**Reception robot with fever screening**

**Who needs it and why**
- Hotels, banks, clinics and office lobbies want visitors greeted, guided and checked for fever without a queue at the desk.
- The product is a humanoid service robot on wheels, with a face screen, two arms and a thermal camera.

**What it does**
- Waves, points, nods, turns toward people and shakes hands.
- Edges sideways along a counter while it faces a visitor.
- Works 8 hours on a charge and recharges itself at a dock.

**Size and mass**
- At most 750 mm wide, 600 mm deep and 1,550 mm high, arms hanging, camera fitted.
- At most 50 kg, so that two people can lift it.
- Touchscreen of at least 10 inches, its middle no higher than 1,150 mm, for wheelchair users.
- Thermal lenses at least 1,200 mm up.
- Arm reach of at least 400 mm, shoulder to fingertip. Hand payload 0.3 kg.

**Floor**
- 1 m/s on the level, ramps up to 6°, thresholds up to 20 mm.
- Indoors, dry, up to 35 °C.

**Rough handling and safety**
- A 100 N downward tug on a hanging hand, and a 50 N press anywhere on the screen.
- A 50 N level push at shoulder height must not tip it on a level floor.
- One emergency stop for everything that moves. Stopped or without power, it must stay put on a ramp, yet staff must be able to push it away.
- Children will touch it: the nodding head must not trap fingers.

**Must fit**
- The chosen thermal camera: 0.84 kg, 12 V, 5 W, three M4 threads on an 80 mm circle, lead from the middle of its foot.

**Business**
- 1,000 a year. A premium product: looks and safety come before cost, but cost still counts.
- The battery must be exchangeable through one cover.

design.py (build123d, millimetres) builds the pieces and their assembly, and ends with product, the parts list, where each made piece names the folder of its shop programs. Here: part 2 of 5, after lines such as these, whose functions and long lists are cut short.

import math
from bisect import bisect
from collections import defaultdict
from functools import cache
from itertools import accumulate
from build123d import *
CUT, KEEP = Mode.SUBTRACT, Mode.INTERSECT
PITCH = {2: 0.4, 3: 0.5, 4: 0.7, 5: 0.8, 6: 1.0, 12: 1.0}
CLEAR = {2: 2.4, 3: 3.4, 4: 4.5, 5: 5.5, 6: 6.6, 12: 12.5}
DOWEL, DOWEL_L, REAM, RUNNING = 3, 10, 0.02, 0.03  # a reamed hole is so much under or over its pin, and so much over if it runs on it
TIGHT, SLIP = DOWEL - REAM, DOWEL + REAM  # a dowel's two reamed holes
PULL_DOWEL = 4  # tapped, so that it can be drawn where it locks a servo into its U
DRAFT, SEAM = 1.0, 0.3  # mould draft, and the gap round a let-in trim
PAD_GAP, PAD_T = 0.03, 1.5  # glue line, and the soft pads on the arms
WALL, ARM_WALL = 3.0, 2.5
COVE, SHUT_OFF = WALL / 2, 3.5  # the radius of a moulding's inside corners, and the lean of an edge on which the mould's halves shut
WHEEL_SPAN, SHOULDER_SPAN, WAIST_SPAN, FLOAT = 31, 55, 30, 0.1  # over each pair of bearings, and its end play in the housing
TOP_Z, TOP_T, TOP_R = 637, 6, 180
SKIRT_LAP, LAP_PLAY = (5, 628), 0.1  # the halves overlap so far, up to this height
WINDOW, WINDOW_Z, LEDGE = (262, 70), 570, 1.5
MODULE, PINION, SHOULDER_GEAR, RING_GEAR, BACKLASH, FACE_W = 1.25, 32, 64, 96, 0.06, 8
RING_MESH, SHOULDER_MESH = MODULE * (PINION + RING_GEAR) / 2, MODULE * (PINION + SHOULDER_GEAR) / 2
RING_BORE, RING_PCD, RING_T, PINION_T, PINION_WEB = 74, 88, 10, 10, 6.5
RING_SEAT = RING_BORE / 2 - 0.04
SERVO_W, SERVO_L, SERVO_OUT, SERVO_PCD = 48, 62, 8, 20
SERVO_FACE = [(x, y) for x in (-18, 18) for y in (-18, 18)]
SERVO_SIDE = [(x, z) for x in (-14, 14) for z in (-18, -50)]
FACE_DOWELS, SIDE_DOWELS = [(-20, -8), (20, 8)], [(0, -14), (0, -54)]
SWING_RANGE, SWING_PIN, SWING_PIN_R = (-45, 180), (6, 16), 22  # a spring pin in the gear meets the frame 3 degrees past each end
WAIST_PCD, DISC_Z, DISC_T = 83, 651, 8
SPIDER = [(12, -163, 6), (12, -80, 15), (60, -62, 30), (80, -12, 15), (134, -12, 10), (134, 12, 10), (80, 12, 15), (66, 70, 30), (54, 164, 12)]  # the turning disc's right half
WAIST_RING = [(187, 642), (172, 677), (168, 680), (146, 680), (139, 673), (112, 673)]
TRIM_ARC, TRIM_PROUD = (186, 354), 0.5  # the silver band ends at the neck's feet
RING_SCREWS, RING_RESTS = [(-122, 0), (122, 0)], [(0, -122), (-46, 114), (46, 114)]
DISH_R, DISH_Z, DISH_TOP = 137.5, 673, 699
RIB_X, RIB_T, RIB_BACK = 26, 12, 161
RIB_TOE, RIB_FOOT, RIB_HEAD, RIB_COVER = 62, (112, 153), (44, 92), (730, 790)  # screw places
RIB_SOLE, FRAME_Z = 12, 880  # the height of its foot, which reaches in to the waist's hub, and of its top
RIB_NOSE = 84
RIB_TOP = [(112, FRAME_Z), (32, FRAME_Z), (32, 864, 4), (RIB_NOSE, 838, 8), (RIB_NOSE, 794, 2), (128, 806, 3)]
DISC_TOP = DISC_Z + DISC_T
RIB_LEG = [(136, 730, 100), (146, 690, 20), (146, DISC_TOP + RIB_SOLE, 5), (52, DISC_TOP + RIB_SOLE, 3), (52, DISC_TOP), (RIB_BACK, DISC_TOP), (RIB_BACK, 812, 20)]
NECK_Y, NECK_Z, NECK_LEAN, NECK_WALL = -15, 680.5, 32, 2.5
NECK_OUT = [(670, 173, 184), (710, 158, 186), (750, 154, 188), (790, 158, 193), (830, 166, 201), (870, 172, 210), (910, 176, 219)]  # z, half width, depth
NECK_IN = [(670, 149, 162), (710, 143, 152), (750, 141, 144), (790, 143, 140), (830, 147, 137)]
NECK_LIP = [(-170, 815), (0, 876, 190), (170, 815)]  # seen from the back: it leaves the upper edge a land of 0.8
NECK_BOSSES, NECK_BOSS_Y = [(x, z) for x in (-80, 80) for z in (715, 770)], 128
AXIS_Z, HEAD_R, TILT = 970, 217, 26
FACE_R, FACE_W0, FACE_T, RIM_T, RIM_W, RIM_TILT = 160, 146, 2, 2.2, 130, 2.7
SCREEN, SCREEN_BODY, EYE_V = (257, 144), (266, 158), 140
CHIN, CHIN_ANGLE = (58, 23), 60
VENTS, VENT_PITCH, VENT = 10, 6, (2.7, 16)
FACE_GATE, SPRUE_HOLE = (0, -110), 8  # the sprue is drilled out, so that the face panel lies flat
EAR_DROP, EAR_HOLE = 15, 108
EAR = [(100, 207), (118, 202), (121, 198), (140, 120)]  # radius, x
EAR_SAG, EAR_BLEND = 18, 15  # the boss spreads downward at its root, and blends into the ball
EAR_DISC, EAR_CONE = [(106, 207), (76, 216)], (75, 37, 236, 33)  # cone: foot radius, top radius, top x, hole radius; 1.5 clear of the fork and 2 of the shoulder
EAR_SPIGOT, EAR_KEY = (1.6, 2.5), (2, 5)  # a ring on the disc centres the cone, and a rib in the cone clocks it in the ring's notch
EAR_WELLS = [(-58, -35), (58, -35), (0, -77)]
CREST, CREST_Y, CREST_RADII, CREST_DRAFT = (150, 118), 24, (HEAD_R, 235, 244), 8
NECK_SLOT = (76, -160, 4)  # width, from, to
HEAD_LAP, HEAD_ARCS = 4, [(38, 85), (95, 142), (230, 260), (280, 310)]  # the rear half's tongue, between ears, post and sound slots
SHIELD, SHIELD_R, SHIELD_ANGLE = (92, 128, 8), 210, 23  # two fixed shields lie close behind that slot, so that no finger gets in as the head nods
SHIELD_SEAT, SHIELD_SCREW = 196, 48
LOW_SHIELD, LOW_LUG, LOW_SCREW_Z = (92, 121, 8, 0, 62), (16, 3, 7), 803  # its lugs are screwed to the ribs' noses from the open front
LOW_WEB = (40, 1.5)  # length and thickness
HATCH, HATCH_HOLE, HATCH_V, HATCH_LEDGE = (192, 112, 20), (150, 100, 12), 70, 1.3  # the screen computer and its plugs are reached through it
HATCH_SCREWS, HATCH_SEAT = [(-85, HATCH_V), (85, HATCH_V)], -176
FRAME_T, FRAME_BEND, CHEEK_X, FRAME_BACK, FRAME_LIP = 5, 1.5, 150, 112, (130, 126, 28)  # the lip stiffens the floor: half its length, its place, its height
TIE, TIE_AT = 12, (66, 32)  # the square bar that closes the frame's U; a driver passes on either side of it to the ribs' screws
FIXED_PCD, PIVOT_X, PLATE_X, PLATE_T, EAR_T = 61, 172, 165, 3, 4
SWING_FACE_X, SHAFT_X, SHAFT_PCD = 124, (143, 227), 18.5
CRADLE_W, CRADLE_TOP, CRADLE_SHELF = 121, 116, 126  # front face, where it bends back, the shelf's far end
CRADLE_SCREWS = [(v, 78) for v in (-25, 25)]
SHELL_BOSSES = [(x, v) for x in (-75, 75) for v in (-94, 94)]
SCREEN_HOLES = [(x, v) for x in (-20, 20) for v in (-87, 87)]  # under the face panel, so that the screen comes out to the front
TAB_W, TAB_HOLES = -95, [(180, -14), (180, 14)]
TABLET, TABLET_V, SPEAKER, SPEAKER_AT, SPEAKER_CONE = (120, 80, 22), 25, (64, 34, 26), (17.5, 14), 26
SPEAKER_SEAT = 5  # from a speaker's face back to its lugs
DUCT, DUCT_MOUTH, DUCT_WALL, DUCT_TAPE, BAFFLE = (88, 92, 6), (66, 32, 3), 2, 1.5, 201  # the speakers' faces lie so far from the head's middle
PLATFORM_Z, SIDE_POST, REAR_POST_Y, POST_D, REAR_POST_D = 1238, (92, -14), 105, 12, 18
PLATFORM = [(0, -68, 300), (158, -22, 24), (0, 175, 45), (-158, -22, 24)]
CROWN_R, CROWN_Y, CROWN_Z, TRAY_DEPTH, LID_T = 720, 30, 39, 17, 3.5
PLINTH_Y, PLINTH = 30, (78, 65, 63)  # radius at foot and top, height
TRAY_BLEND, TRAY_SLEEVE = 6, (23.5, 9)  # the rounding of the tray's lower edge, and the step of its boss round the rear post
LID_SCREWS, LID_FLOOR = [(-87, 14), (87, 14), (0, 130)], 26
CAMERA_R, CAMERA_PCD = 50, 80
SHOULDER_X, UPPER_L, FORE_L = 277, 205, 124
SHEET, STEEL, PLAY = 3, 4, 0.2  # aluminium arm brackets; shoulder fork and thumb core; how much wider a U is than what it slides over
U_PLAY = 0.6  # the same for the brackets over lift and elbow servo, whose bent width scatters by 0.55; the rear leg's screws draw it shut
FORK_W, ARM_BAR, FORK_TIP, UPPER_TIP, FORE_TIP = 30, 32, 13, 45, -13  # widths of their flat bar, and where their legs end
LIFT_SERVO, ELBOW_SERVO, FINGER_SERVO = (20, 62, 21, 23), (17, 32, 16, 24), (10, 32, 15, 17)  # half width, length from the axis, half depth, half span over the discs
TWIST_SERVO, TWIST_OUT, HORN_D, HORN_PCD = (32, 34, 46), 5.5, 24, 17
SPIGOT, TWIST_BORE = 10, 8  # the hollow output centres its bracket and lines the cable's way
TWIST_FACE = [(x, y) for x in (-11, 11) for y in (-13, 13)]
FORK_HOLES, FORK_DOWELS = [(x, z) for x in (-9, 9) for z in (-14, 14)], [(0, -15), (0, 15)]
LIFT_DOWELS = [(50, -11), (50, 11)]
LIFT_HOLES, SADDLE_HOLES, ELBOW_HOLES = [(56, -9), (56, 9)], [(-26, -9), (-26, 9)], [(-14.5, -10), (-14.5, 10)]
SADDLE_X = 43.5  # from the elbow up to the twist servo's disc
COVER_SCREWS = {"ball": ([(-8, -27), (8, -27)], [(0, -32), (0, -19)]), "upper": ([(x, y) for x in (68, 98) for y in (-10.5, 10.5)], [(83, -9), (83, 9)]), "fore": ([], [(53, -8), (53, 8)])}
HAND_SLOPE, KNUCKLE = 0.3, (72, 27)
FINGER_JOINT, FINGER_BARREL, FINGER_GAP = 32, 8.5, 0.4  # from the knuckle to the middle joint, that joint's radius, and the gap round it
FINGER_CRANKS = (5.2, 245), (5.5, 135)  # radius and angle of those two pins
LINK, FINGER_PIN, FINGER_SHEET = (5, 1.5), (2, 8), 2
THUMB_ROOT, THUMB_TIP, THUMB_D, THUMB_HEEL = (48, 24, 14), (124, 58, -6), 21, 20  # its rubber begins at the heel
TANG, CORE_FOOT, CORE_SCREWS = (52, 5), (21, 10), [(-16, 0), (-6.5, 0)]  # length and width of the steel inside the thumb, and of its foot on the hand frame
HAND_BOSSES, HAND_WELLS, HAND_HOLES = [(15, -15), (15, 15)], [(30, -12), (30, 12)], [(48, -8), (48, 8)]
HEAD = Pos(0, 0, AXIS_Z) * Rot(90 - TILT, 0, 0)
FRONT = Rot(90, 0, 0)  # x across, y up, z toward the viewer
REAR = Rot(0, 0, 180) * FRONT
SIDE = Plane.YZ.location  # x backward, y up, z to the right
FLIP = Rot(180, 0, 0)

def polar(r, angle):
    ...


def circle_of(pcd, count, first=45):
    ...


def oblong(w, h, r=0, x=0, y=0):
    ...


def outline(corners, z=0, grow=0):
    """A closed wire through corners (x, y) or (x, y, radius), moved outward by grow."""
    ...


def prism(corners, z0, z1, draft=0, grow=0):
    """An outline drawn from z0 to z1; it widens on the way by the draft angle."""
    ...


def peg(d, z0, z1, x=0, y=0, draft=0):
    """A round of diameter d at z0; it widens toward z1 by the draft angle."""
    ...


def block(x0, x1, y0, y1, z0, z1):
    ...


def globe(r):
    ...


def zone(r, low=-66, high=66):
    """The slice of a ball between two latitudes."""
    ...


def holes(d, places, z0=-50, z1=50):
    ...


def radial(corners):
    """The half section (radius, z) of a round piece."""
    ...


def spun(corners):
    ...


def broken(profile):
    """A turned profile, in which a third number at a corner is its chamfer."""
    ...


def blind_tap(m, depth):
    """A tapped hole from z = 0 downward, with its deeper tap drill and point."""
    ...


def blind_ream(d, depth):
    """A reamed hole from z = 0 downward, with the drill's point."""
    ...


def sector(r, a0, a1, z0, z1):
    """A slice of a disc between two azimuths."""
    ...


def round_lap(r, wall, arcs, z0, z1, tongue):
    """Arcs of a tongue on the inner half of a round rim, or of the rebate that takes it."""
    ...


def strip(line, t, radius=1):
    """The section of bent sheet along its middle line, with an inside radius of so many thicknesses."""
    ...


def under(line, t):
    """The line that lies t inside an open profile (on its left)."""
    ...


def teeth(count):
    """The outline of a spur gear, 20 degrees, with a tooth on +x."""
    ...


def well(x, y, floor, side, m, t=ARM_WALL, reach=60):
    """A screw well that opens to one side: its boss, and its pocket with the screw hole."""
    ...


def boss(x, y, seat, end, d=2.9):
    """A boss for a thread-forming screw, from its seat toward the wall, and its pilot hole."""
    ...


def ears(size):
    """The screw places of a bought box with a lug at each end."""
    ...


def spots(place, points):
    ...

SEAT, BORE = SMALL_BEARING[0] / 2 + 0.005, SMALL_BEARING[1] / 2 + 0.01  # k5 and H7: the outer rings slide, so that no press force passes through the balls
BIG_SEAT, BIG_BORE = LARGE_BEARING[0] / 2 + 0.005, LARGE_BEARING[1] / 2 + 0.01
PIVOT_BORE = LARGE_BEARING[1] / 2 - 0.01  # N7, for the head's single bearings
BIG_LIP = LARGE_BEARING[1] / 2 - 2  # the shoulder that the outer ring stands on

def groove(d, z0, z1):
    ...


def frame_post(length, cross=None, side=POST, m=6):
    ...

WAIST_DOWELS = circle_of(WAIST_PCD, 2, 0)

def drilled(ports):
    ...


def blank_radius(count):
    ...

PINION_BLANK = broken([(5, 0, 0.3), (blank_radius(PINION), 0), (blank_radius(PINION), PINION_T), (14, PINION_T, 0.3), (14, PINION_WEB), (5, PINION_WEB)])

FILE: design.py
RING_BLANK = broken([(RING_BORE / 2, 0, 0.5), (blank_radius(RING_GEAR), 0), (blank_radius(RING_GEAR), FACE_W), (50, FACE_W), (50, RING_T, 0.3), (RING_BORE / 2, RING_T, 0.5)])
GEAR_X = SWING_FACE_X + SERVO_OUT + 1
GEAR_WEB, GEAR_HUB = SHAFT_X[0] - GEAR_X, CHEEK_X - GEAR_X
SHOULDER_BLANK = broken([(6.25, 0, 0.5), (blank_radius(SHOULDER_GEAR), 0), (blank_radius(SHOULDER_GEAR), FACE_W), (14.4, FACE_W), (14.4, GEAR_HUB), (SEAT + 0.02, GEAR_HUB, 0.3), (SEAT + 0.02, GEAR_WEB), (6.25, GEAR_WEB)])


def gear(blank, count, bores):
    """A spur gear."""
    with BuildPart() as p:
        extrude(Pos(0, 0, -1) * teeth(count), 30, dir=(0, 0, 1))
        revolve(radial([(r + 1 if r == blank_radius(count) else r, z) for r, z in blank]), Axis.Z, mode=KEEP)
        add(bores, mode=CUT)
    return p.part


def make_pinion():
    return gear(PINION_BLANK, PINION, holes(CLEAR[3], circle_of(SERVO_PCD, 4)))


def make_ring_gear():
    return gear(RING_BLANK, RING_GEAR, holes(4, circle_of(RING_PCD, 6, 0)))


SHAFT_DOWELS = circle_of(SHAFT_PCD, 2, 0)
SHAFT_SCREWS = circle_of(SHAFT_PCD, 2, 60) + circle_of(SHAFT_PCD, 2, 120)


def make_shoulder_gear():
    hub = holes(CLEAR[3], SHAFT_SCREWS, -1, GEAR_WEB + 1) + holes(SLIP, SHAFT_DOWELS, -1, GEAR_WEB + 1)
    return gear(SHOULDER_BLANK, SHOULDER_GEAR, hub + holes(16, circle_of(50, 6, 0)[1:]) + holes(SWING_PIN[0], [(SWING_PIN_R, 0)]))


WAIST_SEAT = TOP_Z - TOP_T  # the underside of the deck: zero of housing and cylinder
WAIST_FLOOR = -WAIST_SPAN - FLOAT  # where the lower bearing stands
WAIST_HOUSING = broken([(BIG_BORE, 0, 0.5), (BIG_BORE, WAIST_FLOOR), (BIG_LIP, WAIST_FLOOR), (BIG_LIP, -WAIST_SPAN - 3, 0.3), (37.5, -WAIST_SPAN - 3, 0.5), (37.5, -8), (46.5, -8, 0.5), (46.5, 0, 0.5)])
WAIST_CYLINDER = broken([(20, -WAIST_SPAN - 6, 1), (BIG_SEAT, -WAIST_SPAN - 6, 0.5), (BIG_SEAT, -FLOAT), (27, -FLOAT), (27, DISC_Z - RING_T - WAIST_SEAT), (RING_SEAT, DISC_Z - RING_T - WAIST_SEAT, 0.5),
                         (RING_SEAT, DISC_TOP - WAIST_SEAT), (49, DISC_TOP - WAIST_SEAT, 0.5), (49, DISC_TOP - WAIST_SEAT + 4, 0.5), (20, DISC_TOP - WAIST_SEAT + 4, 2)])
WAIST_GROOVE = (47, WAIST_FLOOR - 2.15, WAIST_FLOOR)  # a DIN 471 groove of 50, for a spiral ring: one with lugs would not pass the housing's lip


def make_waist_housing():
    with BuildPart() as p:
        revolve(radial(WAIST_HOUSING), Axis.Z)
        add(holes(4, circle_of(WAIST_PCD, 4)) + holes(SLIP, WAIST_DOWELS), mode=CUT)
    return p.part


def make_waist_cylinder():
    with BuildPart() as p:
        revolve(radial(WAIST_CYLINDER), Axis.Z)
        add([groove(*WAIST_GROOVE), *holes(CLEAR[4], circle_of(RING_PCD, 6, 0))], mode=CUT)
    return p.part


RIB_SCREWS, TOE_SCREWS = [(x, y) for x in (-RIB_X, RIB_X) for y in RIB_FOOT], [(-RIB_X, RIB_TOE), (RIB_X, RIB_TOE)]


def make_turning_disc():
    with BuildPart() as p:
        with BuildSketch():
            add(Face(outline(SPIDER + [(-x, y, r) for x, y, r in SPIDER[::-1]])))
            Circle(RING_BORE / 2 + 0.15, mode=CUT)
        extrude(amount=DISC_T)
        add(holes(CLEAR[4], circle_of(RING_PCD, 6, 0)) + holes(CLEAR[6], RIB_SCREWS) + holes(6, TOE_SCREWS) + holes(3.9, RING_SCREWS), mode=CUT)
    return p.part


SHIELD_PLACE = Pos(0, 0, AXIS_Z) * Rot(-90 - SHIELD_ANGLE, 0, 0)  # z outward, y toward the ribs


def make_neck_rib():
    rear = SIDE.inverse() * SHIELD_PLACE * Pos(0, 0, SHIELD_SEAT)
    land = lambda y, r: (*spots(rear, [(0, y)])[0], r)
    with BuildPart() as p:
        extrude(Face(outline([*RIB_TOP, *RIB_LEG, land(68, 6), land(38, 2)])), RIB_T / 2, both=True)
        add([place * blind_tap(4, 8) for place in (rear * Pos(0, SHIELD_SCREW), Pos(RIB_NOSE, LOW_SCREW_Z) * Rot(0, -90, 0))], mode=CUT)
        add([Pos(y, DISC_TOP) * FRONT * peg(d, 1, -RIB_SOLE - 1) for y, d in ((RIB_TOE, CLEAR[6]), (RIB_FOOT[0], 6))], mode=CUT)
        add(Pos(RIB_FOOT[1], DISC_TOP) * FRONT * blind_tap(6, 9.5), mode=CUT)
        add([Pos(y, FRAME_Z) * Rot(-90, 0, 0) * blind_tap(6, 12.5) for y in RIB_HEAD] + [Pos(RIB_BACK, z) * Rot(0, 90, 0) * blind_tap(4, 8) for z in RIB_COVER], mode=CUT)
    return p.part


def ring_bosses():
    """They stand on the turning disc; two take screws, which a driver reaches through the top deck."""
    return [boss(x, y, DISC_TOP, DISH_Z - 2, 3.5) for x, y in RING_SCREWS + RING_RESTS]


def ring_notch():
    return prism(oblong(2 * RIB_X + RIB_T + 3, 70, 3, 0, RIB_BACK - 32), 668, 690, SHUT_OFF)  # for the neck ribs


def ring_line(inset, profile=WAIST_RING):
    line = under(profile, inset)
    (r0, z0), (r1, z1) = line[:2]
    return [(r0 + (r1 - r0) * (WAIST_RING[0][1] - z0) / (z1 - z0), WAIST_RING[0][1])] + line[1:]


def trim_recess():
    """What the ring gives up to its silver band."""
    floor = ring_line(LEDGE, [*WAIST_RING[:3], (DISH_R, WAIST_RING[3][1])])
    (r, foot), a0, a1 = floor[0], TRIM_ARC[0] - 0.1, TRIM_ARC[1] + 0.1
    return spun([*floor, (DISH_R, 690), (200, 690), (200, foot)]) & sector(300, a0, a1, 600, 700)


def trim_line(inset):
    return ring_line(inset, WAIST_RING[:4])


def make_waist_trim():
    with BuildPart() as p:
        revolve(Rot(0, 0, TRIM_ARC[0]) * radial(trim_line(-TRIM_PROUD) + trim_line(LEDGE - PAD_GAP)[::-1]), Axis.Z, TRIM_ARC[1] - TRIM_ARC[0])
    return p.part


def ring_inside():
    foot, *corners, rim = ring_line(WALL)
    return [foot, *((*corner, COVE) for corner in corners), rim]


def make_waist_ring():
    with BuildPart() as p:
        revolve(radial([*WAIST_RING[:-2], (*WAIST_RING[-2], COVE), WAIST_RING[-1], *ring_inside()[::-1]]), Axis.Z)
        add([post & block(-200, 200, -200, 200, 0, DISH_Z - 1) for post, pilot in ring_bosses()])
        add([ring_notch(), trim_recess(), *(pilot for post, pilot in ring_bosses())], mode=CUT)
    return p.part


def dome(inset=0.0):
    h = DISH_TOP - DISH_Z - 1.5
    r = (DISH_R ** 2 + h ** 2) / (2 * h)
    return Pos(0, 0, DISH_TOP - DISH_Z - r) * globe(r - inset)


def make_waist_dish():
    with BuildPart() as p:
        Cylinder(DISH_R, 40, align=(Align.CENTER, Align.CENTER, Align.MIN))
        add(dome(), mode=KEEP)
        add(dome(WALL), mode=CUT)
    return p.part


@cache
def neck_loft(which, grow=0.0):
    rows = NECK_OUT if which == "out" else NECK_IN
    return Solid.make_loft([Wire([Edge.make_ellipse(b + grow, a + grow, Plane((0, NECK_Y, z), x_dir=(0, -1, 0)))]) for z, a, b in rows])


def neck_edge(shift=0.0):
    """All that lies in front of the neck's leaning front edges."""
    return Pos(0, NECK_Y + shift, NECK_Z) * Rot(-NECK_LEAN, 0, 0) * block(-400, 400, -500, 0, -400, 500)


def neck_foot():
    """All that lies under the covers' drafted lower edge."""
    return Pos(0, 170, NECK_Z) * Rot(-0.6, 0, 0) * block(-400, 400, -400, 400, -200, 0)


@cache
def head_room():
    """What the nodding head sweeps, with its gap."""
    r = HEAD_R + 3
    cone = [(0, EAR[-1][1]), *((r + EAR_DROP + sag + 3, x) for (r, x), sag in zip(EAR[:1:-1], (EAR_SAG, 0))), (0, EAR[2][1])]
    return Pos(0, 0, AXIS_Z) * Rot(0, -90, 0) * globe(r).fuse(spun(cone), spun([(r, -x) for r, x in cone]))


def neck_lip():
    """All that lies over the rear cover's upper edge."""
    return REAR * prism([*NECK_LIP, (NECK_LIP[-1][0], 950), (NECK_LIP[0][0], 950)], 40, 220, -0.6, 1.5)


def neck_bosses():
    """Seen from the back: the front cover's bosses and their pilots."""
    ends = [(x, z, NECK_Y + min(NECK_IN, key=lambda row: abs(row[0] - z))[2] * math.sqrt(1 - (x / 142) ** 2)) for x, z in NECK_BOSSES]
    return [[REAR * solid for solid in boss(x, z, NECK_BOSS_Y, wall + 4, 3.5)] for x, z, wall in ends]


def neck_wells():
    wells = [well(x, z, NECK_BOSS_Y, 1, 4, NECK_WALL) for x, z in NECK_BOSSES] + [well(x, z, RIB_BACK, 1, 4, NECK_WALL, 30) for x in (-RIB_X, RIB_X) for z in RIB_COVER]
    return [(REAR * post, [REAR * cut for cut in cuts]) for post, cuts in wells]


def make_neck_front():
    with BuildPart() as p:
        add(neck_loft("out") & neck_edge(3))
        add(neck_loft("in", NECK_WALL))
        add([post for post, pilot in neck_bosses()])
        add(neck_loft("in"), mode=CUT)
        for cut in (neck_edge(), neck_foot(), head_room(), block(-300, 300, -300, 300, NECK_IN[-1][0] - 8, 999)):
            add(cut, mode=CUT)
        add([pilot for post, pilot in neck_bosses()], mode=CUT)
        flanges = p.faces().filter_by(GeomType.PLANE).filter_by(lambda f: f.normal_at().Y > 0 and f.normal_at().Z < 0).sort_by(SortBy.AREA)[-2:]
        fillet([min(flange.edges().sort_by(SortBy.LENGTH)[-2:], key=lambda e: abs(e.center().X)) for flange in flanges], COVE)
    return p.part


def make_neck_rear():
    with BuildPart() as p:
        add(neck_loft("out"))
        add(neck_loft("out", -NECK_WALL), mode=CUT)
        add([post & neck_loft("out", -NECK_WALL / 2) for post, cuts in neck_wells()])
        for cut in (neck_edge(3), neck_foot(), head_room(), neck_lip()):
            add(cut, mode=CUT)
        for k in (0, 1):
            add([cuts[k] for post, cuts in neck_wells()], mode=CUT)
    return p.part


# ---------------------------------------------------------------- inside the head

FRAME_SCREWS = [(x, y) for x in (-RIB_X, RIB_X) for y in RIB_HEAD]
SHOULDER_TIP = SHOULDER_SPAN + 3
FIXED_SHAFT = broken([(BORE, 0, 0.5), (35, 0, 0.5), (35, 8, 0.5), (27, 8), (27, PIVOT_X - CHEEK_X), (BIG_SEAT, PIVOT_X - CHEEK_X), (BIG_SEAT, PIVOT_X - CHEEK_X + 13, 0.5),
                      (22.5, PIVOT_X - CHEEK_X + 13), (22.5, SHOULDER_TIP, 0.5), (17, SHOULDER_TIP, 0.3), (17, SHOULDER_SPAN + FLOAT), (BORE, SHOULDER_SPAN + FLOAT)])
FIXED_GROOVE = (47, PIVOT_X - CHEEK_X + 7, PIVOT_X - CHEEK_X + 9.15)  # a DIN 471 groove of 50
SHAFT_L, SHAFT_SHOULDER = SHAFT_X[1] - SHAFT_X[0], CHEEK_X + SHOULDER_SPAN - SHAFT_X[0]
SHOULDER_SHAFT = broken([(6, 0, 0.5), (SEAT, 0, 0.5), (SEAT, SHAFT_SHOULDER), (14.2, SHAFT_SHOULDER), (14.2, SHAFT_L - 12), (22, SHAFT_L - 12, 0.5), (22, SHAFT_L, 0.5), (6, SHAFT_L, 0.5)])
FLANGE_X, TIE_L = PLATE_X + EAR_T, 2 * (CHEEK_X - FRAME_T)

PIVOT_FLANGE = broken([(BIG_LIP, -7, 0.3), (RING_SEAT, -7, 0.5), (RING_SEAT, 0), (49, 0, 0.5), (49, 5, 0.5), (37.5, 5), (37.5, 12, 0.5), (PIVOT_BORE, 12, 0.5), (PIVOT_BORE, PIVOT_X - FLANGE_X), (BIG_LIP, PIVOT_X - FLANGE_X)])


FIXED_DOWELS = circle_of(FIXED_PCD, 2, 0)


def under_swing(points):
    """Holes in the sides of both swing servos, as they lie on the frame's floor."""
    return [(s * (SWING_FACE_X + a), y) for s in (1, -1) for y, a in points]


SHIM = AXIS_Z - SHOULDER_MESH - SERVO_W / 2 - FRAME_Z - FRAME_T


def make_servo_shim():
    """A comb: with the servo's screws loosened it is drawn out toward the middle of the frame."""
    with BuildPart() as p:
        with BuildSketch():
            with Locations((-SERVO_L / 2, 0)):
                RectangleRounded(SERVO_L, SERVO_W - 8, 2)
            with Locations(*((0, y) for y, x in SERVO_SIDE[::2] + SIDE_DOWELS[:1])):
                SlotCenterToCenter(-2 * SIDE_DOWELS[-1][1], CLEAR[4], mode=CUT)
        extrude(amount=SHIM)
    return p.part


def swing_arc():
    """The cut-out in each cheek in which the swing's stop pin runs."""
    spare = 3 + math.degrees(math.asin(SWING_PIN[0] / 2 / SWING_PIN_R))
    return sector(SWING_PIN_R + SWING_PIN[0] / 2 + 0.5, 90 - SWING_RANGE[1] - spare, 90 - SWING_RANGE[0] + spare, -200, 200)


def make_head_frame():
    """Its zero lies on the shoulder axis."""
    t, floor, (half, back, high) = FRAME_T, FRAME_Z - AXIS_Z, FRAME_LIP
    x, z = CHEEK_X - t / 2, floor + t / 2
    with BuildPart() as p:
        extrude(FRONT * Pos(0, 0, -40) * strip([(-x, 50), (-x, z), (x, z), (x, 50)], t, FRAME_BEND), 90, both=True)
        add(SIDE * prism([(-30, floor - 5), (FRAME_BACK, floor - 5), (FRAME_BACK, 34, 12), (20, 44, 30), (-44, 44, 40), (-44, -30, 30), (-30, -55, 20)], -200, 200), mode=KEEP)
        extrude(SIDE * strip([(FRAME_BACK - 5, z), (back - t / 2, z), (back - t / 2, floor + high)], t, FRAME_BEND), half, both=True)
        add([SIDE * h for h in [peg(34, -200, 200), *holes(CLEAR[4], circle_of(FIXED_PCD, 4), -200, 200), *holes(TIGHT, FIXED_DOWELS, -200, 200), peg(CLEAR[5], -200, 200, *TIE_AT)]], mode=CUT)
        add(SIDE * swing_arc(), mode=CUT)
        add([SIDE * Pos(RING_MESH, 0) * h for h in [peg(32, 0, 200), *holes(CLEAR[4], SERVO_FACE, 0, 200), *holes(TIGHT, FACE_DOWELS, 0, 200)]], mode=CUT)
        add(holes(CLEAR[6], FRAME_SCREWS, -99, -50) + holes(CLEAR[4], under_swing(SERVO_SIDE), -99, -50) + holes(TIGHT, under_swing(SIDE_DOWELS), -99, -50), mode=CUT)
        add(prism(oblong(38, 26, 12, 0, 70), -99, -50), mode=CUT)  # the loom's way
    return p.part


def make_frame_tie():
    return frame_post(TIE_L, side=TIE, m=5)


def make_fixed_shaft():
    with BuildPart() as p:
        revolve(radial(FIXED_SHAFT), Axis.Z)
        add([groove(*FIXED_GROOVE), *holes(4, circle_of(FIXED_PCD, 4), -1, 9), *holes(SLIP, FIXED_DOWELS, -1, 9)], mode=CUT)
    return p.part


def make_shoulder_shaft():
    with BuildPart() as p:
        revolve(radial(SHOULDER_SHAFT), Axis.Z)
        add([Pos(x, y) * FLIP * blind_tap(3, 8) for x, y in SHAFT_SCREWS] + [Pos(x, y, SHAFT_L) * blind_tap(4, 7.5) for x, y in FORK_HOLES], mode=CUT)
        add([Pos(x, y) * FLIP * blind_ream(TIGHT, 7) for x, y in SHAFT_DOWELS] + [Pos(x, y, SHAFT_L) * blind_ream(SLIP, 8) for x, y in FORK_DOWELS], mode=CUT)
    return p.part


def make_pivot_flange():
    with BuildPart() as p:
        revolve(radial(PIVOT_FLANGE), Axis.Z)
        add(holes(CLEAR[4], circle_of(RING_PCD, 6, 0)), mode=CUT)
    return p.part


def make_ear_plate():
    """In the head's frame, on the +x side."""
    t = EAR_T
    x, w = PLATE_X + t / 2, TAB_W + t / 2
    with BuildPart() as p:
        extrude(FRONT * strip([(x, 88), (x, w), (190, w)], t), 90, both=True)
        side = [(44, 95), (44, 66, 10), (86, 8, 12), (86, -8, 12), (44, -66, 10), (24, -76, 8), (24, -110)]
        add(SIDE * prism(side + [(-v, *rest) for v, *rest in side[::-1]], 100, 200), mode=KEEP)
        add([SIDE * h for h in [peg(RING_BORE + 0.3, 160, 172), *holes(CLEAR[4], circle_of(RING_PCD, 6, 90), 160, 172)]], mode=CUT)
        add([SIDE * h for h in holes(4, CRADLE_SCREWS + [(s * v, w) for w, v in EAR_WELLS for s in (1, -1)], 160, 172)], mode=CUT)
        add(holes(4, TAB_HOLES, TAB_W - 1, TAB_W + 5), mode=CUT)
    return p.part


UPRIGHT = HEAD.inverse()  # the robot's frame, seen from the head
SHELF_TOP = round((HEAD * Pos(0, CRADLE_TOP, CRADLE_W)).position.Z)
POSTS = [(-SIDE_POST[0], SIDE_POST[1]), SIDE_POST]


def make_screen_cradle():
    """In the head's frame: it carries screen, computer, front shell and platform posts."""
    t = PLATE_T
    x, w = FLANGE_X + PLAY + t / 2, CRADLE_W - t / 2
    far = (UPRIGHT * Pos(0, CRADLE_SHELF, SHELF_TOP - t / 2)).position
    knee = far.Y - (w - far.Z) * math.tan(math.radians(TILT))
    with BuildPart() as p:
        extrude(SIDE * strip([(-108, w), (knee, w), (far.Y, far.Z)], t), 104, both=True)
        add([UPRIGHT * prism([(s * 110, 0), (s * 110, 140), (s * 14, 140), (s * 14, 122)], SHELF_TOP - 9, SHELF_TOP + 9) for s in (1, -1)], mode=CUT)
        extrude(FRONT * strip([(-x, 68), (-x, w), (x, w), (x, 68)], t), 36, both=True)
        add(holes(3, SCREEN_HOLES, 110, 130) + holes(3.9, SHELL_BOSSES, 110, 130), mode=CUT)
        add(holes(3, spots(Pos(0, TABLET_V), ears(TABLET)), 110, 130), mode=CUT)
        add([prism(oblong(30, 16, 7, 0, -40), 110, 130), prism(oblong(24, 12, 5, 0, 90), 110, 130)], mode=CUT)  # cable ways
        add([SIDE * h for h in holes(CLEAR[4], CRADLE_SCREWS, -200, 200)], mode=CUT)
        add([UPRIGHT * h for h in holes(CLEAR[5], POSTS, SHELF_TOP - 9, SHELF_TOP + 9) + holes(CLEAR[12], [(0, REAR_POST_Y), (0, CREST_Y)], SHELF_TOP - 9, SHELF_TOP + 9)], mode=CUT)
    return p.part


# ---------------------------------------------------------------- head shells and trims

def ear_place(s):
    """In the head's frame: the middle of an ear, with z pointing out of it."""
    return Pos(0, -EAR_DROP) * Rot(0, 90 * s, 0)


@cache
def head_body(side, inset=0.0):
    """The front or rear half of the ball, with its flat face and its two ear bosses."""
    (r0, x0), *rest = under(EAR[::-1], inset)
    ring = lambda r, y, x: Wire([Edge.make_circle(r, Plane((0, y, x), x_dir=(-side, 0, 0), z_dir=(0, 0, 1)))])
    ear = Solid.make_loft([ring(r0, -EAR_SAG, x0), *(ring(r, 0, x) for r, x in rest)], ruled=True)
    with BuildPart() as p:
        add(Rot(0, 90 * side, 0) * zone(HEAD_R - inset))
        add([ear_place(-1) * ear, (ear_place(-1) * ear).mirror(Plane.YZ)])
        add(block(-300, 300, -300, 300, -side * bool(inset), FACE_W0 - inset if side > 0 else -300), mode=KEEP)
        fillet([e for e in p.edges() if abs(e.center().X) > FACE_R and abs(e.center().length - HEAD_R + inset) < 0.5], EAR_BLEND)
        if inset == WALL:
            fillet([e for e in p.edges() if e.center().Z > FACE_W0 - WALL - 0.1 or EAR[2][1] - WALL < abs(e.center().X) < EAR[1][1] and side * e.center().Z > EAR_HOLE], COVE)
    return p.part


def ear_holes():
    """Under the rims; their edges lean where they meet the seam."""
    r, (y, x) = EAR_HOLE, polar(EAR_HOLE, SHUT_OFF)
    tip = r / math.cos(math.radians(SHUT_OFF))
    edges = [e for s in (1, -1) for e in (Edge.make_three_point_arc((s * x, y), (s * r, 0), (s * x, -y)), *(Edge.make_line((s * x, t * y), (0, t * tip)) for t in (1, -1)))]
    return [ear_place(s) * Pos(0, 0, 192) * Solid.extrude(Face(Wire(edges)), (0, 0, 48)) for s in (1, -1)]


CHIN_PLACE = Rot(CHIN_ANGLE, 0, 0)


def front_bosses():
    return [boss(x, v, CRADLE_W, FACE_W0 - 2, 3.5) for x, v in SHELL_BOSSES]


def front_windows():
    lugs = oblong(2 * SCREEN_HOLES[-1][0] + 16, 2 * SCREEN_HOLES[-1][1] + 16, 4)
    return [prism(oblong(*SCREEN_BODY, 4), FACE_W0 - 5, FACE_W0 + 5, DRAFT, 0.6) + prism(lugs, FACE_W0 - 5, FACE_W0 + 5, DRAFT), peg(9, FACE_W0 - 5, FACE_W0 + 5, 0, EYE_V, DRAFT)]


def head_lap(tongue):
    return round_lap(HEAD_R, WALL, HEAD_ARCS, -1, HEAD_LAP + (0 if tongue else SEAM), tongue)


def front_vents():
    """The row of sound slots under the chin."""
    w, h = VENT
    return [FRONT * prism(oblong(w, 2 * h, 0, (k - (VENTS - 1) / 2) * VENT_PITCH), HEAD_R - 8, HEAD_R + 2, 0.6) for k in range(VENTS)]


def on_top(x, y):
    """In the head's frame: the point of the ball above (x, y), with z upright."""
    return UPRIGHT * Pos(x, y, AXIS_Z + math.sqrt(HEAD_R ** 2 - x ** 2 - y ** 2))


FRONT_PORTS = [*((on_top(x, y), POST_D + 0.6) for x, y in POSTS), (on_top(0, CREST_Y), 12), (CHIN_PLACE * Pos(0, 0, HEAD_R), 18), (Pos(*FACE_GATE, FACE_W0), SPRUE_HOLE)]  # posts, microphone lead, chin sensor, sprue


def head_half(side, posts, *cuts):
    with BuildPart() as p:
        add(head_body(side))
        add(head_body(side, WALL), mode=CUT)
        add([post & head_body(side, WALL / 2) for post in posts])
        add(head_lap(side < 0), mode=Mode.ADD if side < 0 else CUT)
        for cut in (ear_holes(), *cuts):
            add(cut, mode=CUT)
    return p.part


def front_moulding(*cuts):
    return head_half(1, [post for post, pilot in front_bosses()], [pilot for post, pilot in front_bosses()], front_windows(), front_vents(), *cuts)


def make_head_front():
    return front_moulding([place * peg(d, -9, 9) for place, d in FRONT_PORTS])


def rear_wells():
    return [well(s * x, v, TAB_W, -1, 4, WALL) for s in (1, -1) for x, v in TAB_HOLES]


def rear_windows():
    w, v0, v1 = NECK_SLOT
    return [prism(oblong(w, v1 - v0, 8, 0, (v0 + v1) / 2), -130, -230, DRAFT), prism(oblong(*HATCH_HOLE, 0, HATCH_V), -150, -230, 0.6)]


def back_of_ball(r):
    return Rot(0, -90, 0) * zone(r)


def hatch_prism(grow=0):
    return prism(oblong(*HATCH, 0, HATCH_V), -140, -230, 0.6, grow)


def hatch_seats():
    """Two bosses, and what the cavity cuts from them: a pocket for the hatch's well, and the screw's pilot."""
    z = HATCH_SEAT
    posts = [peg(19, z + 2.5, z - 30, x, v, DRAFT) + peg(7.3, z + 12, z, x, v, DRAFT) for x, v in HATCH_SCREWS]
    return posts, [peg(15, z, z - 40, x, v, DRAFT) for x, v in HATCH_SCREWS], [peg(2.95, z - 0.5, z + 12, x, v, -0.6) for x, v in HATCH_SCREWS]


def rear_notch():
    return prism(oblong(REAR_POST_D + 4, 24, 0, 0, HEAD_R - 4), 1, -25, -SHUT_OFF)


def make_head_rear():
    wells, (posts, pockets, pilots) = rear_wells(), hatch_seats()
    ledge = hatch_prism() - back_of_ball(HEAD_R - HATCH_LEDGE)
    return head_half(-1, [post for post, cuts in wells] + posts, [cuts[0] for post, cuts in wells] + pockets, [cuts[1] for post, cuts in wells] + pilots, [ledge], rear_windows(), [rear_notch()])


def hatch_wells():
    return [well(x, v, HATCH_SEAT, -1, 4, 2.5, 30) for x, v in HATCH_SCREWS]


def hatch_windows():
    vents = [prism(oblong(110, 5, 2.5, 0, HATCH_V + v), -170, -230, DRAFT) for v in range(-24, 30, 12)]
    return vents + [cut for post, cuts in hatch_wells() for cut in cuts]


def make_head_hatch():
    with BuildPart() as p:
        add(hatch_prism(-SEAM))
        add(back_of_ball(HEAD_R + 0.7), mode=KEEP)
        add(back_of_ball(HEAD_R - HATCH_LEDGE + PAD_GAP), mode=CUT)
        add([post & back_of_ball(HEAD_R) for post, cuts in hatch_wells()])
        fillet([e for face in p.faces() for wire in face.inner_wires() for e in wire.edges()], 0.8)
        for cut in hatch_windows():
            add(cut, mode=CUT)
    return p.part


def shield_wells():
    return [well(x, SHIELD_SCREW, SHIELD_SEAT, 1, 4, 2.5, 20) for x in (-RIB_X, RIB_X)]


def make_neck_shield():
    with BuildPart() as p:
        add(prism(oblong(*SHIELD), SHIELD_R - 25, SHIELD_R + 5, -DRAFT))
        add(lying_globe(SHIELD_R + 2.5), mode=KEEP)
        add(lying_globe(SHIELD_R), mode=CUT)
        add([post & lying_globe(SHIELD_R + 1) for post, cuts in shield_wells()])
        for k in (0, 1):
            add([cuts[k] for post, cuts in shield_wells()], mode=CUT)
    return p.part


LOW_SHIELD_HOLES = [(Pos(x, RIB_NOSE - LOW_LUG[1], LOW_SCREW_Z - AXIS_Z) * FRONT, CLEAR[4]) for x in (-RIB_X, RIB_X)]


def lower_shield_moulding(*cuts):
    """Its zero lies at the head's middle. Two webs brace each lug."""
    (w, t, above), z = LOW_LUG, LOW_SCREW_Z - AXIS_Z
    reach, web = LOW_WEB
    half = [(w / 2, 0, 1), (w / 2, -reach, 0.6), (w / 2 - web, -reach, 0.6), (w / 2 - web, -t, COVE)]
    slope = SIDE * prism([(RIB_NOSE - t, z + above), (RIB_NOSE + 1, z + above), (RIB_NOSE + 1, -SHIELD_R), (RIB_NOSE - 52, -SHIELD_R)], -50, 50)
    lugs = [Pos(x, RIB_NOSE) * prism(half + [(-u, v, r) for u, v, r in half[::-1]], z + above, -SHIELD_R, 0.6, -0.1) & slope for x in (-RIB_X, RIB_X)]
    with BuildPart() as p:
        add(prism(oblong(*LOW_SHIELD), 50 - SHIELD_R, -SHIELD_R - 5, -0.6))
        add(lying_globe(SHIELD_R + 2.5), mode=KEEP)
        add(lying_globe(SHIELD_R), mode=CUT)
        for solid in lugs:
            add(solid & lying_globe(SHIELD_R + 1))
        inside = max(p.faces().filter_by(lambda f: abs(f.position_at(0.5, 0.5).length - SHIELD_R) < 0.1), key=lambda f: f.area)
        fillet([e for wire in inside.inner_wires() for e in wire.edges()], 1)
        for cut in cuts:
            add(cut, mode=CUT)
    return p.part


def make_lower_shield():
    return lower_shield_moulding(drilled(LOW_SHIELD_HOLES))


DUCT_PLACE = Rot(90, 0, 0)  # in the head's frame: z toward the sound slots, y toward the face
DUCT_R = HEAD_R - WALL - DUCT_TAPE
SPEAKER_PLACES = [Pos(s * SPEAKER_AT[0], SPEAKER_AT[1], BAFFLE - SPEAKER[2]) * Rot(0, 0, 90) for s in (1, -1)]  # on the duct


def duct_mouth():
    room = prism(oblong(*DUCT_MOUTH, 0, SPEAKER_AT[1]), BAFFLE + DUCT_WALL, HEAD_R, DRAFT)
    return room.fillet(DUCT_WALL / 2, room.faces().sort_by(Axis.Z)[0].edges())


def duct_holes():
    return [peg(SPEAKER_CONE, BAFFLE - 0.5, BAFFLE + DUCT_WALL + 1, s * SPEAKER_AT[0], SPEAKER_AT[1], DRAFT) for s in (1, -1)]


def duct_bosses():
    flange = lambda x, y: math.sqrt((DUCT_R - DUCT_WALL) ** 2 - x * x - y * y)
    return [boss(x, y, BAFFLE - SPEAKER_SEAT, flange(x, y)) for place in SPEAKER_PLACES for x, y in spots(place, ears(SPEAKER))]


def duct_flange(r0, r1):
    return (prism(oblong(*DUCT, 0, SPEAKER_AT[1]), BAFFLE - 10, HEAD_R, DRAFT) & lying_globe(r1)) - lying_globe(r0)


def make_sound_duct():
    """It carries both speakers and closes a shallow room between their cones and the slots under the chin."""
    with BuildPart() as p:
        add(duct_flange(DUCT_R - DUCT_WALL, DUCT_R))
        add(prism(oblong(*DUCT_MOUTH, 0, SPEAKER_AT[1]), BAFFLE, HEAD_R, DRAFT, DUCT_WALL) & lying_globe(DUCT_R - 1))
        fillet(max(p.faces().filter_by(lambda f: f.inner_wires()), key=lambda f: f.area).inner_wires()[0].edges(), DUCT_WALL / 2)
        add([post & lying_globe(DUCT_R - 1) for post, pilot in duct_bosses()])
        for cut in ([duct_mouth()], duct_holes(), [pilot for post, pilot in duct_bosses()]):
            add(cut, mode=CUT)
    return p.part


def make_face_panel():
    """The black mask behind the cover glass."""
    with BuildPart() as p:
        with BuildSketch():
            Circle(FACE_R)
            RectangleRounded(SCREEN[0] + 2 * SEAM, SCREEN[1] + 2 * SEAM, 1, mode=CUT)
            with Locations((0, EYE_V)):
                Circle(3, mode=CUT)
        extrude(amount=FACE_T)
    return p.part


RIM_TURN = Rot(RIM_TILT, 0, 0)  # the rim is wider at the chin


def make_face_rim():
    with BuildPart() as p:
        add(zone(HEAD_R + RIM_T, 30, 55))
        add(zone(HEAD_R + PAD_GAP, 28, 58), mode=CUT)
        add([block(-300, 300, -300, 300, 0, RIM_W), RIM_TURN.inverse() * peg(2 * FACE_R, FACE_W0 - 4, 200, draft=4)], mode=CUT)
    return p.part


def make_chin_window():
    with BuildPart() as p:
        add(prism(oblong(*CHIN, CHIN[1] / 2), HEAD_R - 9, HEAD_R + 9))
        Sphere(HEAD_R + 1.2, rotation=(90, 0, 0), mode=KEEP)
        Sphere(HEAD_R, rotation=(90, 0, 0), mode=CUT)
    return p.part


def ear_height(r):
    (r0, x0), (r1, x1) = EAR[:2]
    return x0 + (x1 - x0) * (r - r0) / (r1 - r0)


EAR_RIM = [(102, ear_height(102)), (117.5, ear_height(117.5)), (117.3, 204), (114, 207, 2), (107, 208.6), (106.6, 208.4), (102, 208.4)]
EAR_SEAT = 208.4  # where the disc bears on the rim
EAR_DISC_LINE = [(EAR_DISC[0][0], EAR_SEAT), (EAR_DISC[0][0] - 0.2, EAR_SEAT + 2.2), EAR_DISC[1], (0, EAR_DISC[1][1])]


def make_ear_rim():
    with BuildPart() as p:
        revolve(radial(EAR_RIM), Axis.Z)
    return p.part


def ear_disc_body(inset=0.0):
    (r0, x0), (r1, x1) = EAR_DISC
    if not inset:
        return spun([(0, EAR_SEAT), *EAR_DISC_LINE])
    return spun([(0, EAR_SEAT - 1), (r0 - 1.2 * inset, EAR_SEAT - 1), (r0 - 1.3 * inset, EAR_SEAT + 2.2 - 0.8 * inset, inset / 2), (r1 - 0.2 * inset, x1 - inset), (0, x1 - inset)])


def ear_wells():
    return [well(w, v + EAR_DROP, FLANGE_X, 1, 4, 2.5, EAR_DISC[1][1] - 1 - FLANGE_X) for w, v in EAR_WELLS]


def ear_disc_windows():
    return [peg(2 * EAR_CONE[3], EAR_DISC[1][1] - 4, 230, 0, EAR_DROP, DRAFT), *(cut for post, cuts in ear_wells() for cut in cuts)]


def ear_key(play=0.0):
    """The rib inside the cone; with play, its notch."""
    (w, reach), x0 = EAR_KEY, EAR_DISC[1][1]
    return prism(oblong(w, 2 * reach, 0, 0, EAR_CONE[0] - ARM_WALL), x0 + (0 if play else SEAM), x0 + 12, DRAFT, play)


def ear_spigot():
    (w, h), x0 = EAR_SPIGOT, EAR_DISC[1][1]
    (r0, z0), (r1, z1) = ear_cone_rings(ARM_WALL)[:2]
    foot, top = (r0 + (r1 - r0) * (z - z0) / (z1 - z0) - LAP_PLAY for z in (x0, x0 + h))
    return spun([(foot - w - 0.3, x0), (foot, x0), (top, x0 + h), (foot - w - 0.2, x0 + h)]) - ear_key(LAP_PLAY)


def make_ear_disc():
    with BuildPart() as p:
        add(ear_disc_body())
        add(ear_disc_body(2.5), mode=CUT)
        add(ear_spigot())
        add([post for post, cuts in ear_wells()])
        for cut in ear_disc_windows():
            add(cut, mode=CUT)
    return p.part


def ear_cone_rings(inset=0.0):
    """Radius and height at foot, knee and top."""
    (foot, top, x1, hole), x0 = EAR_CONE, EAR_DISC[1][1]
    return [(foot + 0.4 - inset, x0 - 1) if inset else (foot, x0), (foot - 2 - 0.7 * inset, x0 + 7 - 0.8 * inset), (top - 0.3 * inset, x1 - inset)]


def ear_cone_body(inset=0.0):
    rings = ear_cone_rings(inset)
    cone = Solid.make_loft([Wire([Edge.make_circle(r, Plane((0, y, z)))]) for (r, z), y in zip(rings, (0, 0, EAR_DROP))], ruled=True)
    return cone.fillet(COVE, cone.edges().filter_by(Plane.XY).filter_by_position(Axis.Z, rings[1][1] - 0.1, rings[1][1] + 0.1)) if inset == ARM_WALL else cone


def ear_cone_hole():
    return peg(2 * EAR_CONE[3], EAR_CONE[2] - 4, EAR_CONE[2] + 5, 0, EAR_DROP, DRAFT)


def make_ear_cone():
    with BuildPart() as p:
        add(ear_cone_body())
        add([ear_cone_body(ARM_WALL)], mode=CUT)
        add(ear_key() & ear_cone_body(ARM_WALL / 2))
        add(ear_cone_hole(), mode=CUT)
    return p.part


# ---------------------------------------------------------------- crest and camera platform

MIC_FLOOR, CREST_LAND = 225, 234.3  # above the head's middle; the flat land takes the sprue


def lying_globe(r):
    return Rot(0, 90, 0) * zone(r)


def crest_body(tier, inset=0.0):
    """Tier 0 is the white collar, 1 the microphone cap; zero lies at the head's middle."""
    return prism(oblong(*CREST, 42, 0, CREST_Y), 185, 250, -CREST_DRAFT, 2 - inset - 1.5 * tier) & lying_globe(CREST_RADII[tier + 1] - inset)


def crest_windows(tier):
    if tier:
        return [peg(4.2, 250, 228, x, y + CREST_Y, 0.6) for x, y in circle_of(58, 24, 0) + circle_of(38, 12, 0)]
    return [peg(68, MIC_FLOOR, 245, 0, CREST_Y, CREST_DRAFT), peg(60, CREST_LAND, 245), peg(10, MIC_FLOOR, MIC_FLOOR - 4, 0, CREST_Y, DRAFT)]


def crest(tier):
    with BuildPart() as p:
        add(crest_body(tier))
        add(crest_body(tier, 2.5), mode=CUT)
        if not tier:
            add(peg(72, MIC_FLOOR - 2.5, 245, 0, CREST_Y, CREST_DRAFT) & crest_body(tier, 1.2))
        add(lying_globe(CREST_RADII[tier]), mode=CUT)
        for cut in crest_windows(tier):
            add(cut, mode=CUT)
        ceiling = max(p.faces().filter_by(lambda f: abs(f.position_at(0.5, 0.5).length - CREST_RADII[tier + 1] + 2.5) < 0.1), key=lambda f: f.area)
        fillet(ceiling.outer_wire().edges() if tier else ceiling.edges(), COVE)
        if not tier:
            fillet(p.faces().filter_by(Plane.XY).filter_by_position(Axis.Z, MIC_FLOOR - 0.1, MIC_FLOOR + 0.1)[0].outer_wire().edges(), COVE)
    return p.part


def make_crest():
    return crest(0)


def make_microphone_cap():
    return crest(1)


COLLAR_OFF = math.hypot(*SIDE_POST)
COLLAR_TOP = math.sqrt(HEAD_R ** 2 - (COLLAR_OFF - 9) ** 2) + 2


def collar_bore():
    return peg(POST_D + 0.2, COLLAR_TOP, COLLAR_TOP - 16, draft=0.6)


def make_post_collar():
    with BuildPart() as p:
        add(peg(16.5, COLLAR_TOP, COLLAR_TOP - 15, draft=7))
        add([Pos(-COLLAR_OFF, 0) * lying_globe(HEAD_R), collar_bore()], mode=CUT)
    return p.part


POST_L, POST_TAP = PLATFORM_Z - SHELF_TOP, 16
SIDE_POST_PROFILE = broken([(0, 0), (POST_D / 2, 0, 0.5), (POST_D / 2, POST_L, 0.5), (0, POST_L)])
REAR_POST_PROFILE = broken([(0, 0), (REAR_POST_D / 2, 0, 0.5), (REAR_POST_D / 2, POST_L, 0.5), (0, POST_L)])


def make_platform_post():
    with BuildPart() as p:
        revolve(radial(SIDE_POST_PROFILE), Axis.Z)
        add([Pos(0, 0, POST_L) * blind_tap(5, 12), FLIP * blind_tap(5, 12)], mode=CUT)
    return p.part


def make_cable_post():
    with BuildPart() as p:
        revolve(radial(REAR_POST_PROFILE), Axis.Z)
        add([peg(12 - PITCH[12], -1, POST_L + 1), peg(12, -1, POST_TAP), peg(12, POST_L - POST_TAP, POST_L + 1)], mode=CUT)
    return p.part


def crown(drop=0.0):
    """All that lies under the platform's crowned parting, or drop below it."""
    return Pos(0, CROWN_Y, CROWN_Z - CROWN_R) * Rot(0, 0, 35) * zone(CROWN_R - drop, 68, 90)


def tray_body(inset=0.0):
    with BuildPart() as p:
        add(prism(PLATFORM, 2, 45, 17, -7 - inset))
        add(crown(TRAY_DEPTH - inset), mode=CUT)
        fillet([e for e in p.edges() if e.bounding_box().max.Z < CROWN_Z - 5], TRAY_BLEND - inset)
        add([peg(19 - 2 * inset, inset, 30, x, y, 4) for x, y in POSTS] + [peg(26 - 2 * inset, inset, 30, 0, REAR_POST_Y, 4)])
        fillet(p.edges().group_by(Axis.Z)[0] if inset else p.edges(Select.NEW).filter_by(lambda e: e.length > 30), 0.8 if inset else COVE)
    return p.part


def tray_bosses():
    floor = lambda x, y: CROWN_Z - TRAY_DEPTH - (x ** 2 + (y - CROWN_Y) ** 2) / (2 * CROWN_R)
    return [boss(x, y, LID_FLOOR, floor(x, y) + 1.6) for x, y in LID_SCREWS]


def tray_holes():
    return [peg(CLEAR[5], 4, -3, x, y, DRAFT) for x, y in POSTS] + [peg(CLEAR[12], 4, -3, 0, REAR_POST_Y, DRAFT)]


def make_platform_tray():
    with BuildPart() as p:
        add(tray_body())
        add(crown(), mode=KEEP)
        add(tray_body(WALL), mode=CUT)
        add([post - crown(TRAY_DEPTH - 1.5) for post, pilot in tray_bosses()])
        add(peg(TRAY_SLEEVE[0], 0, -TRAY_SLEEVE[1], 0, REAR_POST_Y, -DRAFT) - peg(REAR_POST_D + 0.4, 0, -20, 0, REAR_POST_Y, DRAFT))
        add([pilot for post, pilot in tray_bosses()] + tray_holes(), mode=CUT)
    return p.part


def plinth(inset=0.0):
    foot, top, h = PLINTH
    return Pos(0, PLINTH_Y) * spun([(0, 25), (foot + 6 - 1.15 * inset, 25), (top - 0.6 * inset, h - inset, 5 - inset), (0, h - inset)])


def lid_wells():
    return [well(x, y, LID_FLOOR, 1, 3, 2.5, 20) for x, y in LID_SCREWS]


def lid_windows():
    h = PLINTH[2]
    return [cut for post, cuts in lid_wells() for cut in cuts] + [peg(CLEAR[4], h - 4, h + 5, x, y + PLINTH_Y, DRAFT) for x, y in circle_of(CAMERA_PCD, 3, 90)]


LID_PORTS = [(Pos(0, PLINTH_Y, PLINTH[2]), 20)]  # the camera's lead passes where the sprue is drilled out


def lid_moulding(*cuts):
    with BuildPart() as p:
        add(prism(PLATFORM, 15, 50, -DRAFT, 2.6))
        add(crown(-LID_T), mode=KEEP)
        add(plinth())
        fillet(p.edges().filter_by(lambda e: abs(e.center().Z - CROWN_Z) < LID_T and abs(math.hypot(e.center().X, e.center().Y - PLINTH_Y) - PLINTH[0]) < WALL), COVE + 0.5)
        add(crown(), mode=CUT)
        add(plinth(WALL), mode=CUT)
        add([post & crown(-LID_T / 2) for post, cuts in lid_wells()])
        for cut in (*lid_windows(), *cuts):
            add(cut, mode=CUT)
    return p.part


def make_platform_lid():
    return lid_moulding(drilled(LID_PORTS))


# ---------------------------------------------------------------- arm brackets

ALONG = Rot(0, 90, 0)  # z down the arm; x to the back, y outward
HORN, IDLER = circle_of(HORN_PCD, 4), circle_of(HORN_PCD, 2, 0)
HORN_DOWELS = circle_of(HORN_PCD, 2, 90)
FORK_Y = SHAFT_X[1] - SHOULDER_X
UPPER_END, FORE_END = UPPER_L - SADDLE_X - TWIST_OUT, FORE_L - TWIST_OUT  # where the twist servos' faces lie


def channel(start, floor, inside, t=SHEET, play=PLAY):
    """The section of a U bracket whose legs run along x from start to the inner face of its floor. The front leg is the datum; the rear one has the play."""
    x, z = floor + math.copysign(t / 2, floor - start), inside + t / 2
    return FRONT * strip([(start, -z - play), (x, -z - play), (x, z), (start, z)], t)


def horn_holes():
    return holes(CLEAR[3], HORN, 0, 50) + holes(PULL_DOWEL - REAM, HORN_DOWELS, 0, 50) + holes(CLEAR[3], IDLER, -50, 0)

def cover_holes(link):
    """The screws from inside pass through access holes in the rear leg."""
    inside, outside = COVER_SCREWS[link]
    return holes(CLEAR[3], inside, 0, 50) + holes(6.5, inside, -50, 0) + holes(3, outside, -50, 0 if inside else 50)


def twist_holes(x):
    return [Pos(x, 0) * ALONG * h for h in [peg(HORN_D + 1, -1, 9), *holes(CLEAR[3], [(b, a) for a, b in TWIST_FACE], -1, 9)]]


def make_shoulder_fork():
    with BuildPart() as p:
        extrude(Rot(0, 0, 90) * channel(FORK_TIP, FORK_Y + STEEL, LIFT_SERVO[3], STEEL, U_PLAY), FORK_W / 2, both=True)
        add(horn_holes() + cover_holes("ball"), mode=CUT)
        add([FRONT * h for h in [peg(12.5, 40, 60), *holes(CLEAR[4], FORK_HOLES, 40, 60), *holes(TIGHT, FORK_DOWELS, 40, 60)]], mode=CUT)
    return p.part


def make_upper_frame():
    with BuildPart() as p:
        extrude(channel(UPPER_TIP, UPPER_END, LIFT_SERVO[2], SHEET, U_PLAY), ARM_BAR / 2, both=True)
        add(holes(CLEAR[3], LIFT_HOLES) + holes(PULL_DOWEL - REAM, LIFT_DOWELS, 0, 50) + cover_holes("upper") + twist_holes(UPPER_END), mode=CUT)
    return p.part


def make_elbow_saddle():
    with BuildPart() as p:
        extrude(channel(-20.5, SHEET - SADDLE_X, ELBOW_SERVO[2], SHEET, U_PLAY), 15, both=True)
        add(holes(CLEAR[3], SADDLE_HOLES) + [ALONG * h for h in [peg(SPIGOT + 0.1, -50, -35), *holes(CLEAR[3], HORN, -50, -35)]], mode=CUT)
    return p.part


def make_forearm_frame():
    with BuildPart() as p:
        extrude(channel(FORE_TIP, FORE_END, ELBOW_SERVO[3], SHEET, U_PLAY), ARM_BAR / 2, both=True)
        add(horn_holes() + cover_holes("fore") + twist_holes(FORE_END), mode=CUT)
    return p.part


def other_hand(part):
    with BuildPart() as p:
        add(part)
        mirror(about=Plane.XZ, mode=Mode.REPLACE)
    return p.part


HAND_LEG = KNUCKLE[1] - FINGER_SERVO[0]  # the face that the finger servo lies on
FINGER_HORN = circle_of(9, 2, 0)
ANCHOR, CRANK = (polar(*crank) for crank in FINGER_CRANKS)  # the link's pins, from the knuckle and from the middle joint
FORK_SIDES = -FINGER_SERVO[3], FINGER_SERVO[3] + PLAY  # inner faces of the knuckle fork; outside it lie the tip core, the link and the hand frame's ear
TIP_SIDES = FORK_SIDES[0] - FINGER_SHEET - PLAY, FORK_SIDES[1] + FINGER_SHEET + PLAY
LINK_Y = TIP_SIDES[1] + FINGER_SHEET + PLAY
EAR_Y = LINK_Y + LINK[1] + PLAY
LINK_WAY = Vector(FINGER_JOINT) + Vector(CRANK) - Vector(ANCHOR)
THUMB_WAY = Vector(THUMB_TIP) - Vector(THUMB_ROOT)
THUMB_DIP = math.degrees(math.asin(-THUMB_WAY.normalized().Z))


def core_place(s):
    """On the hand: the bend of the thumb's core, under the frame, with x toward the thumb."""
    x, y, z = Vector(THUMB_ROOT) + THUMB_WAY * ((HAND_LEG - SHEET - STEEL / 2 - THUMB_ROOT[2]) / THUMB_WAY.Z)
    return Pos(x, -s * y, z) * Rot(0, 0, math.degrees(math.atan2(-s * THUMB_WAY.Y, THUMB_WAY.X)))


def make_hand_frame():
    z, end, root, (x, high), r = HAND_LEG - SHEET / 2, 54, (55.5, 63), (KNUCKLE[0] + ANCHOR[0], KNUCKLE[1] + ANCHOR[1]), LINK[0] / 2
    y, bent = EAR_Y + SHEET / 2, HAND_LEG + SHEET
    ear = [(root[0], bent), (root[1], bent), (x + r, high - r, r - 0.1), (x + r, high + r, r - 0.1), (root[1] + 1, high + r, 1), (root[1] - 1, bent + 10, 1), (root[0], bent + 10, 1)]
    with BuildPart() as p:
        extrude(FRONT * strip([(SHEET / 2, -14), (SHEET / 2, z), (end, z)], SHEET), 21, both=True)
        add(prism([(28, -21), (44, -30, 5), (end, -30, 4), (end, 30, 4), (44, 30, 5), (28, 21)], HAND_LEG - SHEET, HAND_LEG))  # either wing takes a thumb
        add(prism([(end, 0), (root[1], 9, 3), (root[1], y - 6), (end, y - 6)], HAND_LEG - SHEET, HAND_LEG))
        extrude(Pos(root[0], 0) * SIDE * strip([(y - 7, z), (y, z), (y, bent + 1)], SHEET), root[1] - root[0], dir=(1, 0, 0))
        add(FRONT * prism(ear, -EAR_Y, -EAR_Y - SHEET))  # it anchors the fingers' link
        add(FRONT * peg(FINGER_PIN[0] - REAM, -EAR_Y + 1, -40, x, high), mode=CUT)
        add(holes(CLEAR[3], HAND_BOSSES + HAND_HOLES + [q for s in (1, -1) for q in spots(core_place(s), CORE_SCREWS)]) + holes(3, HAND_WELLS) + [peg(9, 0, 30, 27)], mode=CUT)
        add([ALONG * h for h in [peg(SPIGOT + 0.1, -1, 4), *holes(CLEAR[3], HORN, -1, 4)]], mode=CUT)
    return p.part


def make_thumb_core():
    (length, narrow), (foot, wide) = TANG, CORE_FOOT
    with BuildPart() as p:
        extrude(FRONT * strip([(-foot, 0), (0, 0), polar(length, -THUMB_DIP)], STEEL), wide / 2, both=True)
        add(prism(oblong(100, wide, 4, 50 - foot), -50, 50), mode=KEEP)
        add([Rot(0, THUMB_DIP, 0) * prism([(2, s * wide), (2, s * wide / 2), (8, s * narrow / 2, 4), (70, s * narrow / 2), (70, s * wide)], -9, 9) for s in (1, -1)], mode=CUT)
        add(holes(3, CORE_SCREWS), mode=CUT)
    return p.part


def knuckle_fork(*bores):
    """Two cheeks, from the servo's discs to the middle joint, and a bridge over the back of the fingers."""
    t, r, (y0, y1) = FINGER_SHEET, 3.2, FORK_SIDES
    section = SIDE * strip([(y0 - t / 2, -9), (y0 - t / 2, r + 1.5 * t), (y1 + t / 2, r + 1.5 * t), (y1 + t / 2, -9)], t)
    cheek = [(-8, -7, 6), (21, -7, 8), (FINGER_JOINT + r, -r, r - 0.5), (FINGER_JOINT + r, r, r), (21, r), (21, 9), (13, 9), (13, r), (-8, r, 3)]
    with BuildPart() as p:
        extrude(section, 40, both=True)
        add(FRONT * prism(cheek, -50, 50), mode=KEEP)
        for bore in bores:
            add(FRONT * bore, mode=CUT)
    return p.part


def make_knuckle_fork():
    return knuckle_fork(*holes(CLEAR[2], FINGER_HORN), peg(FINGER_PIN[0] + RUNNING, -50, 50, FINGER_JOINT))
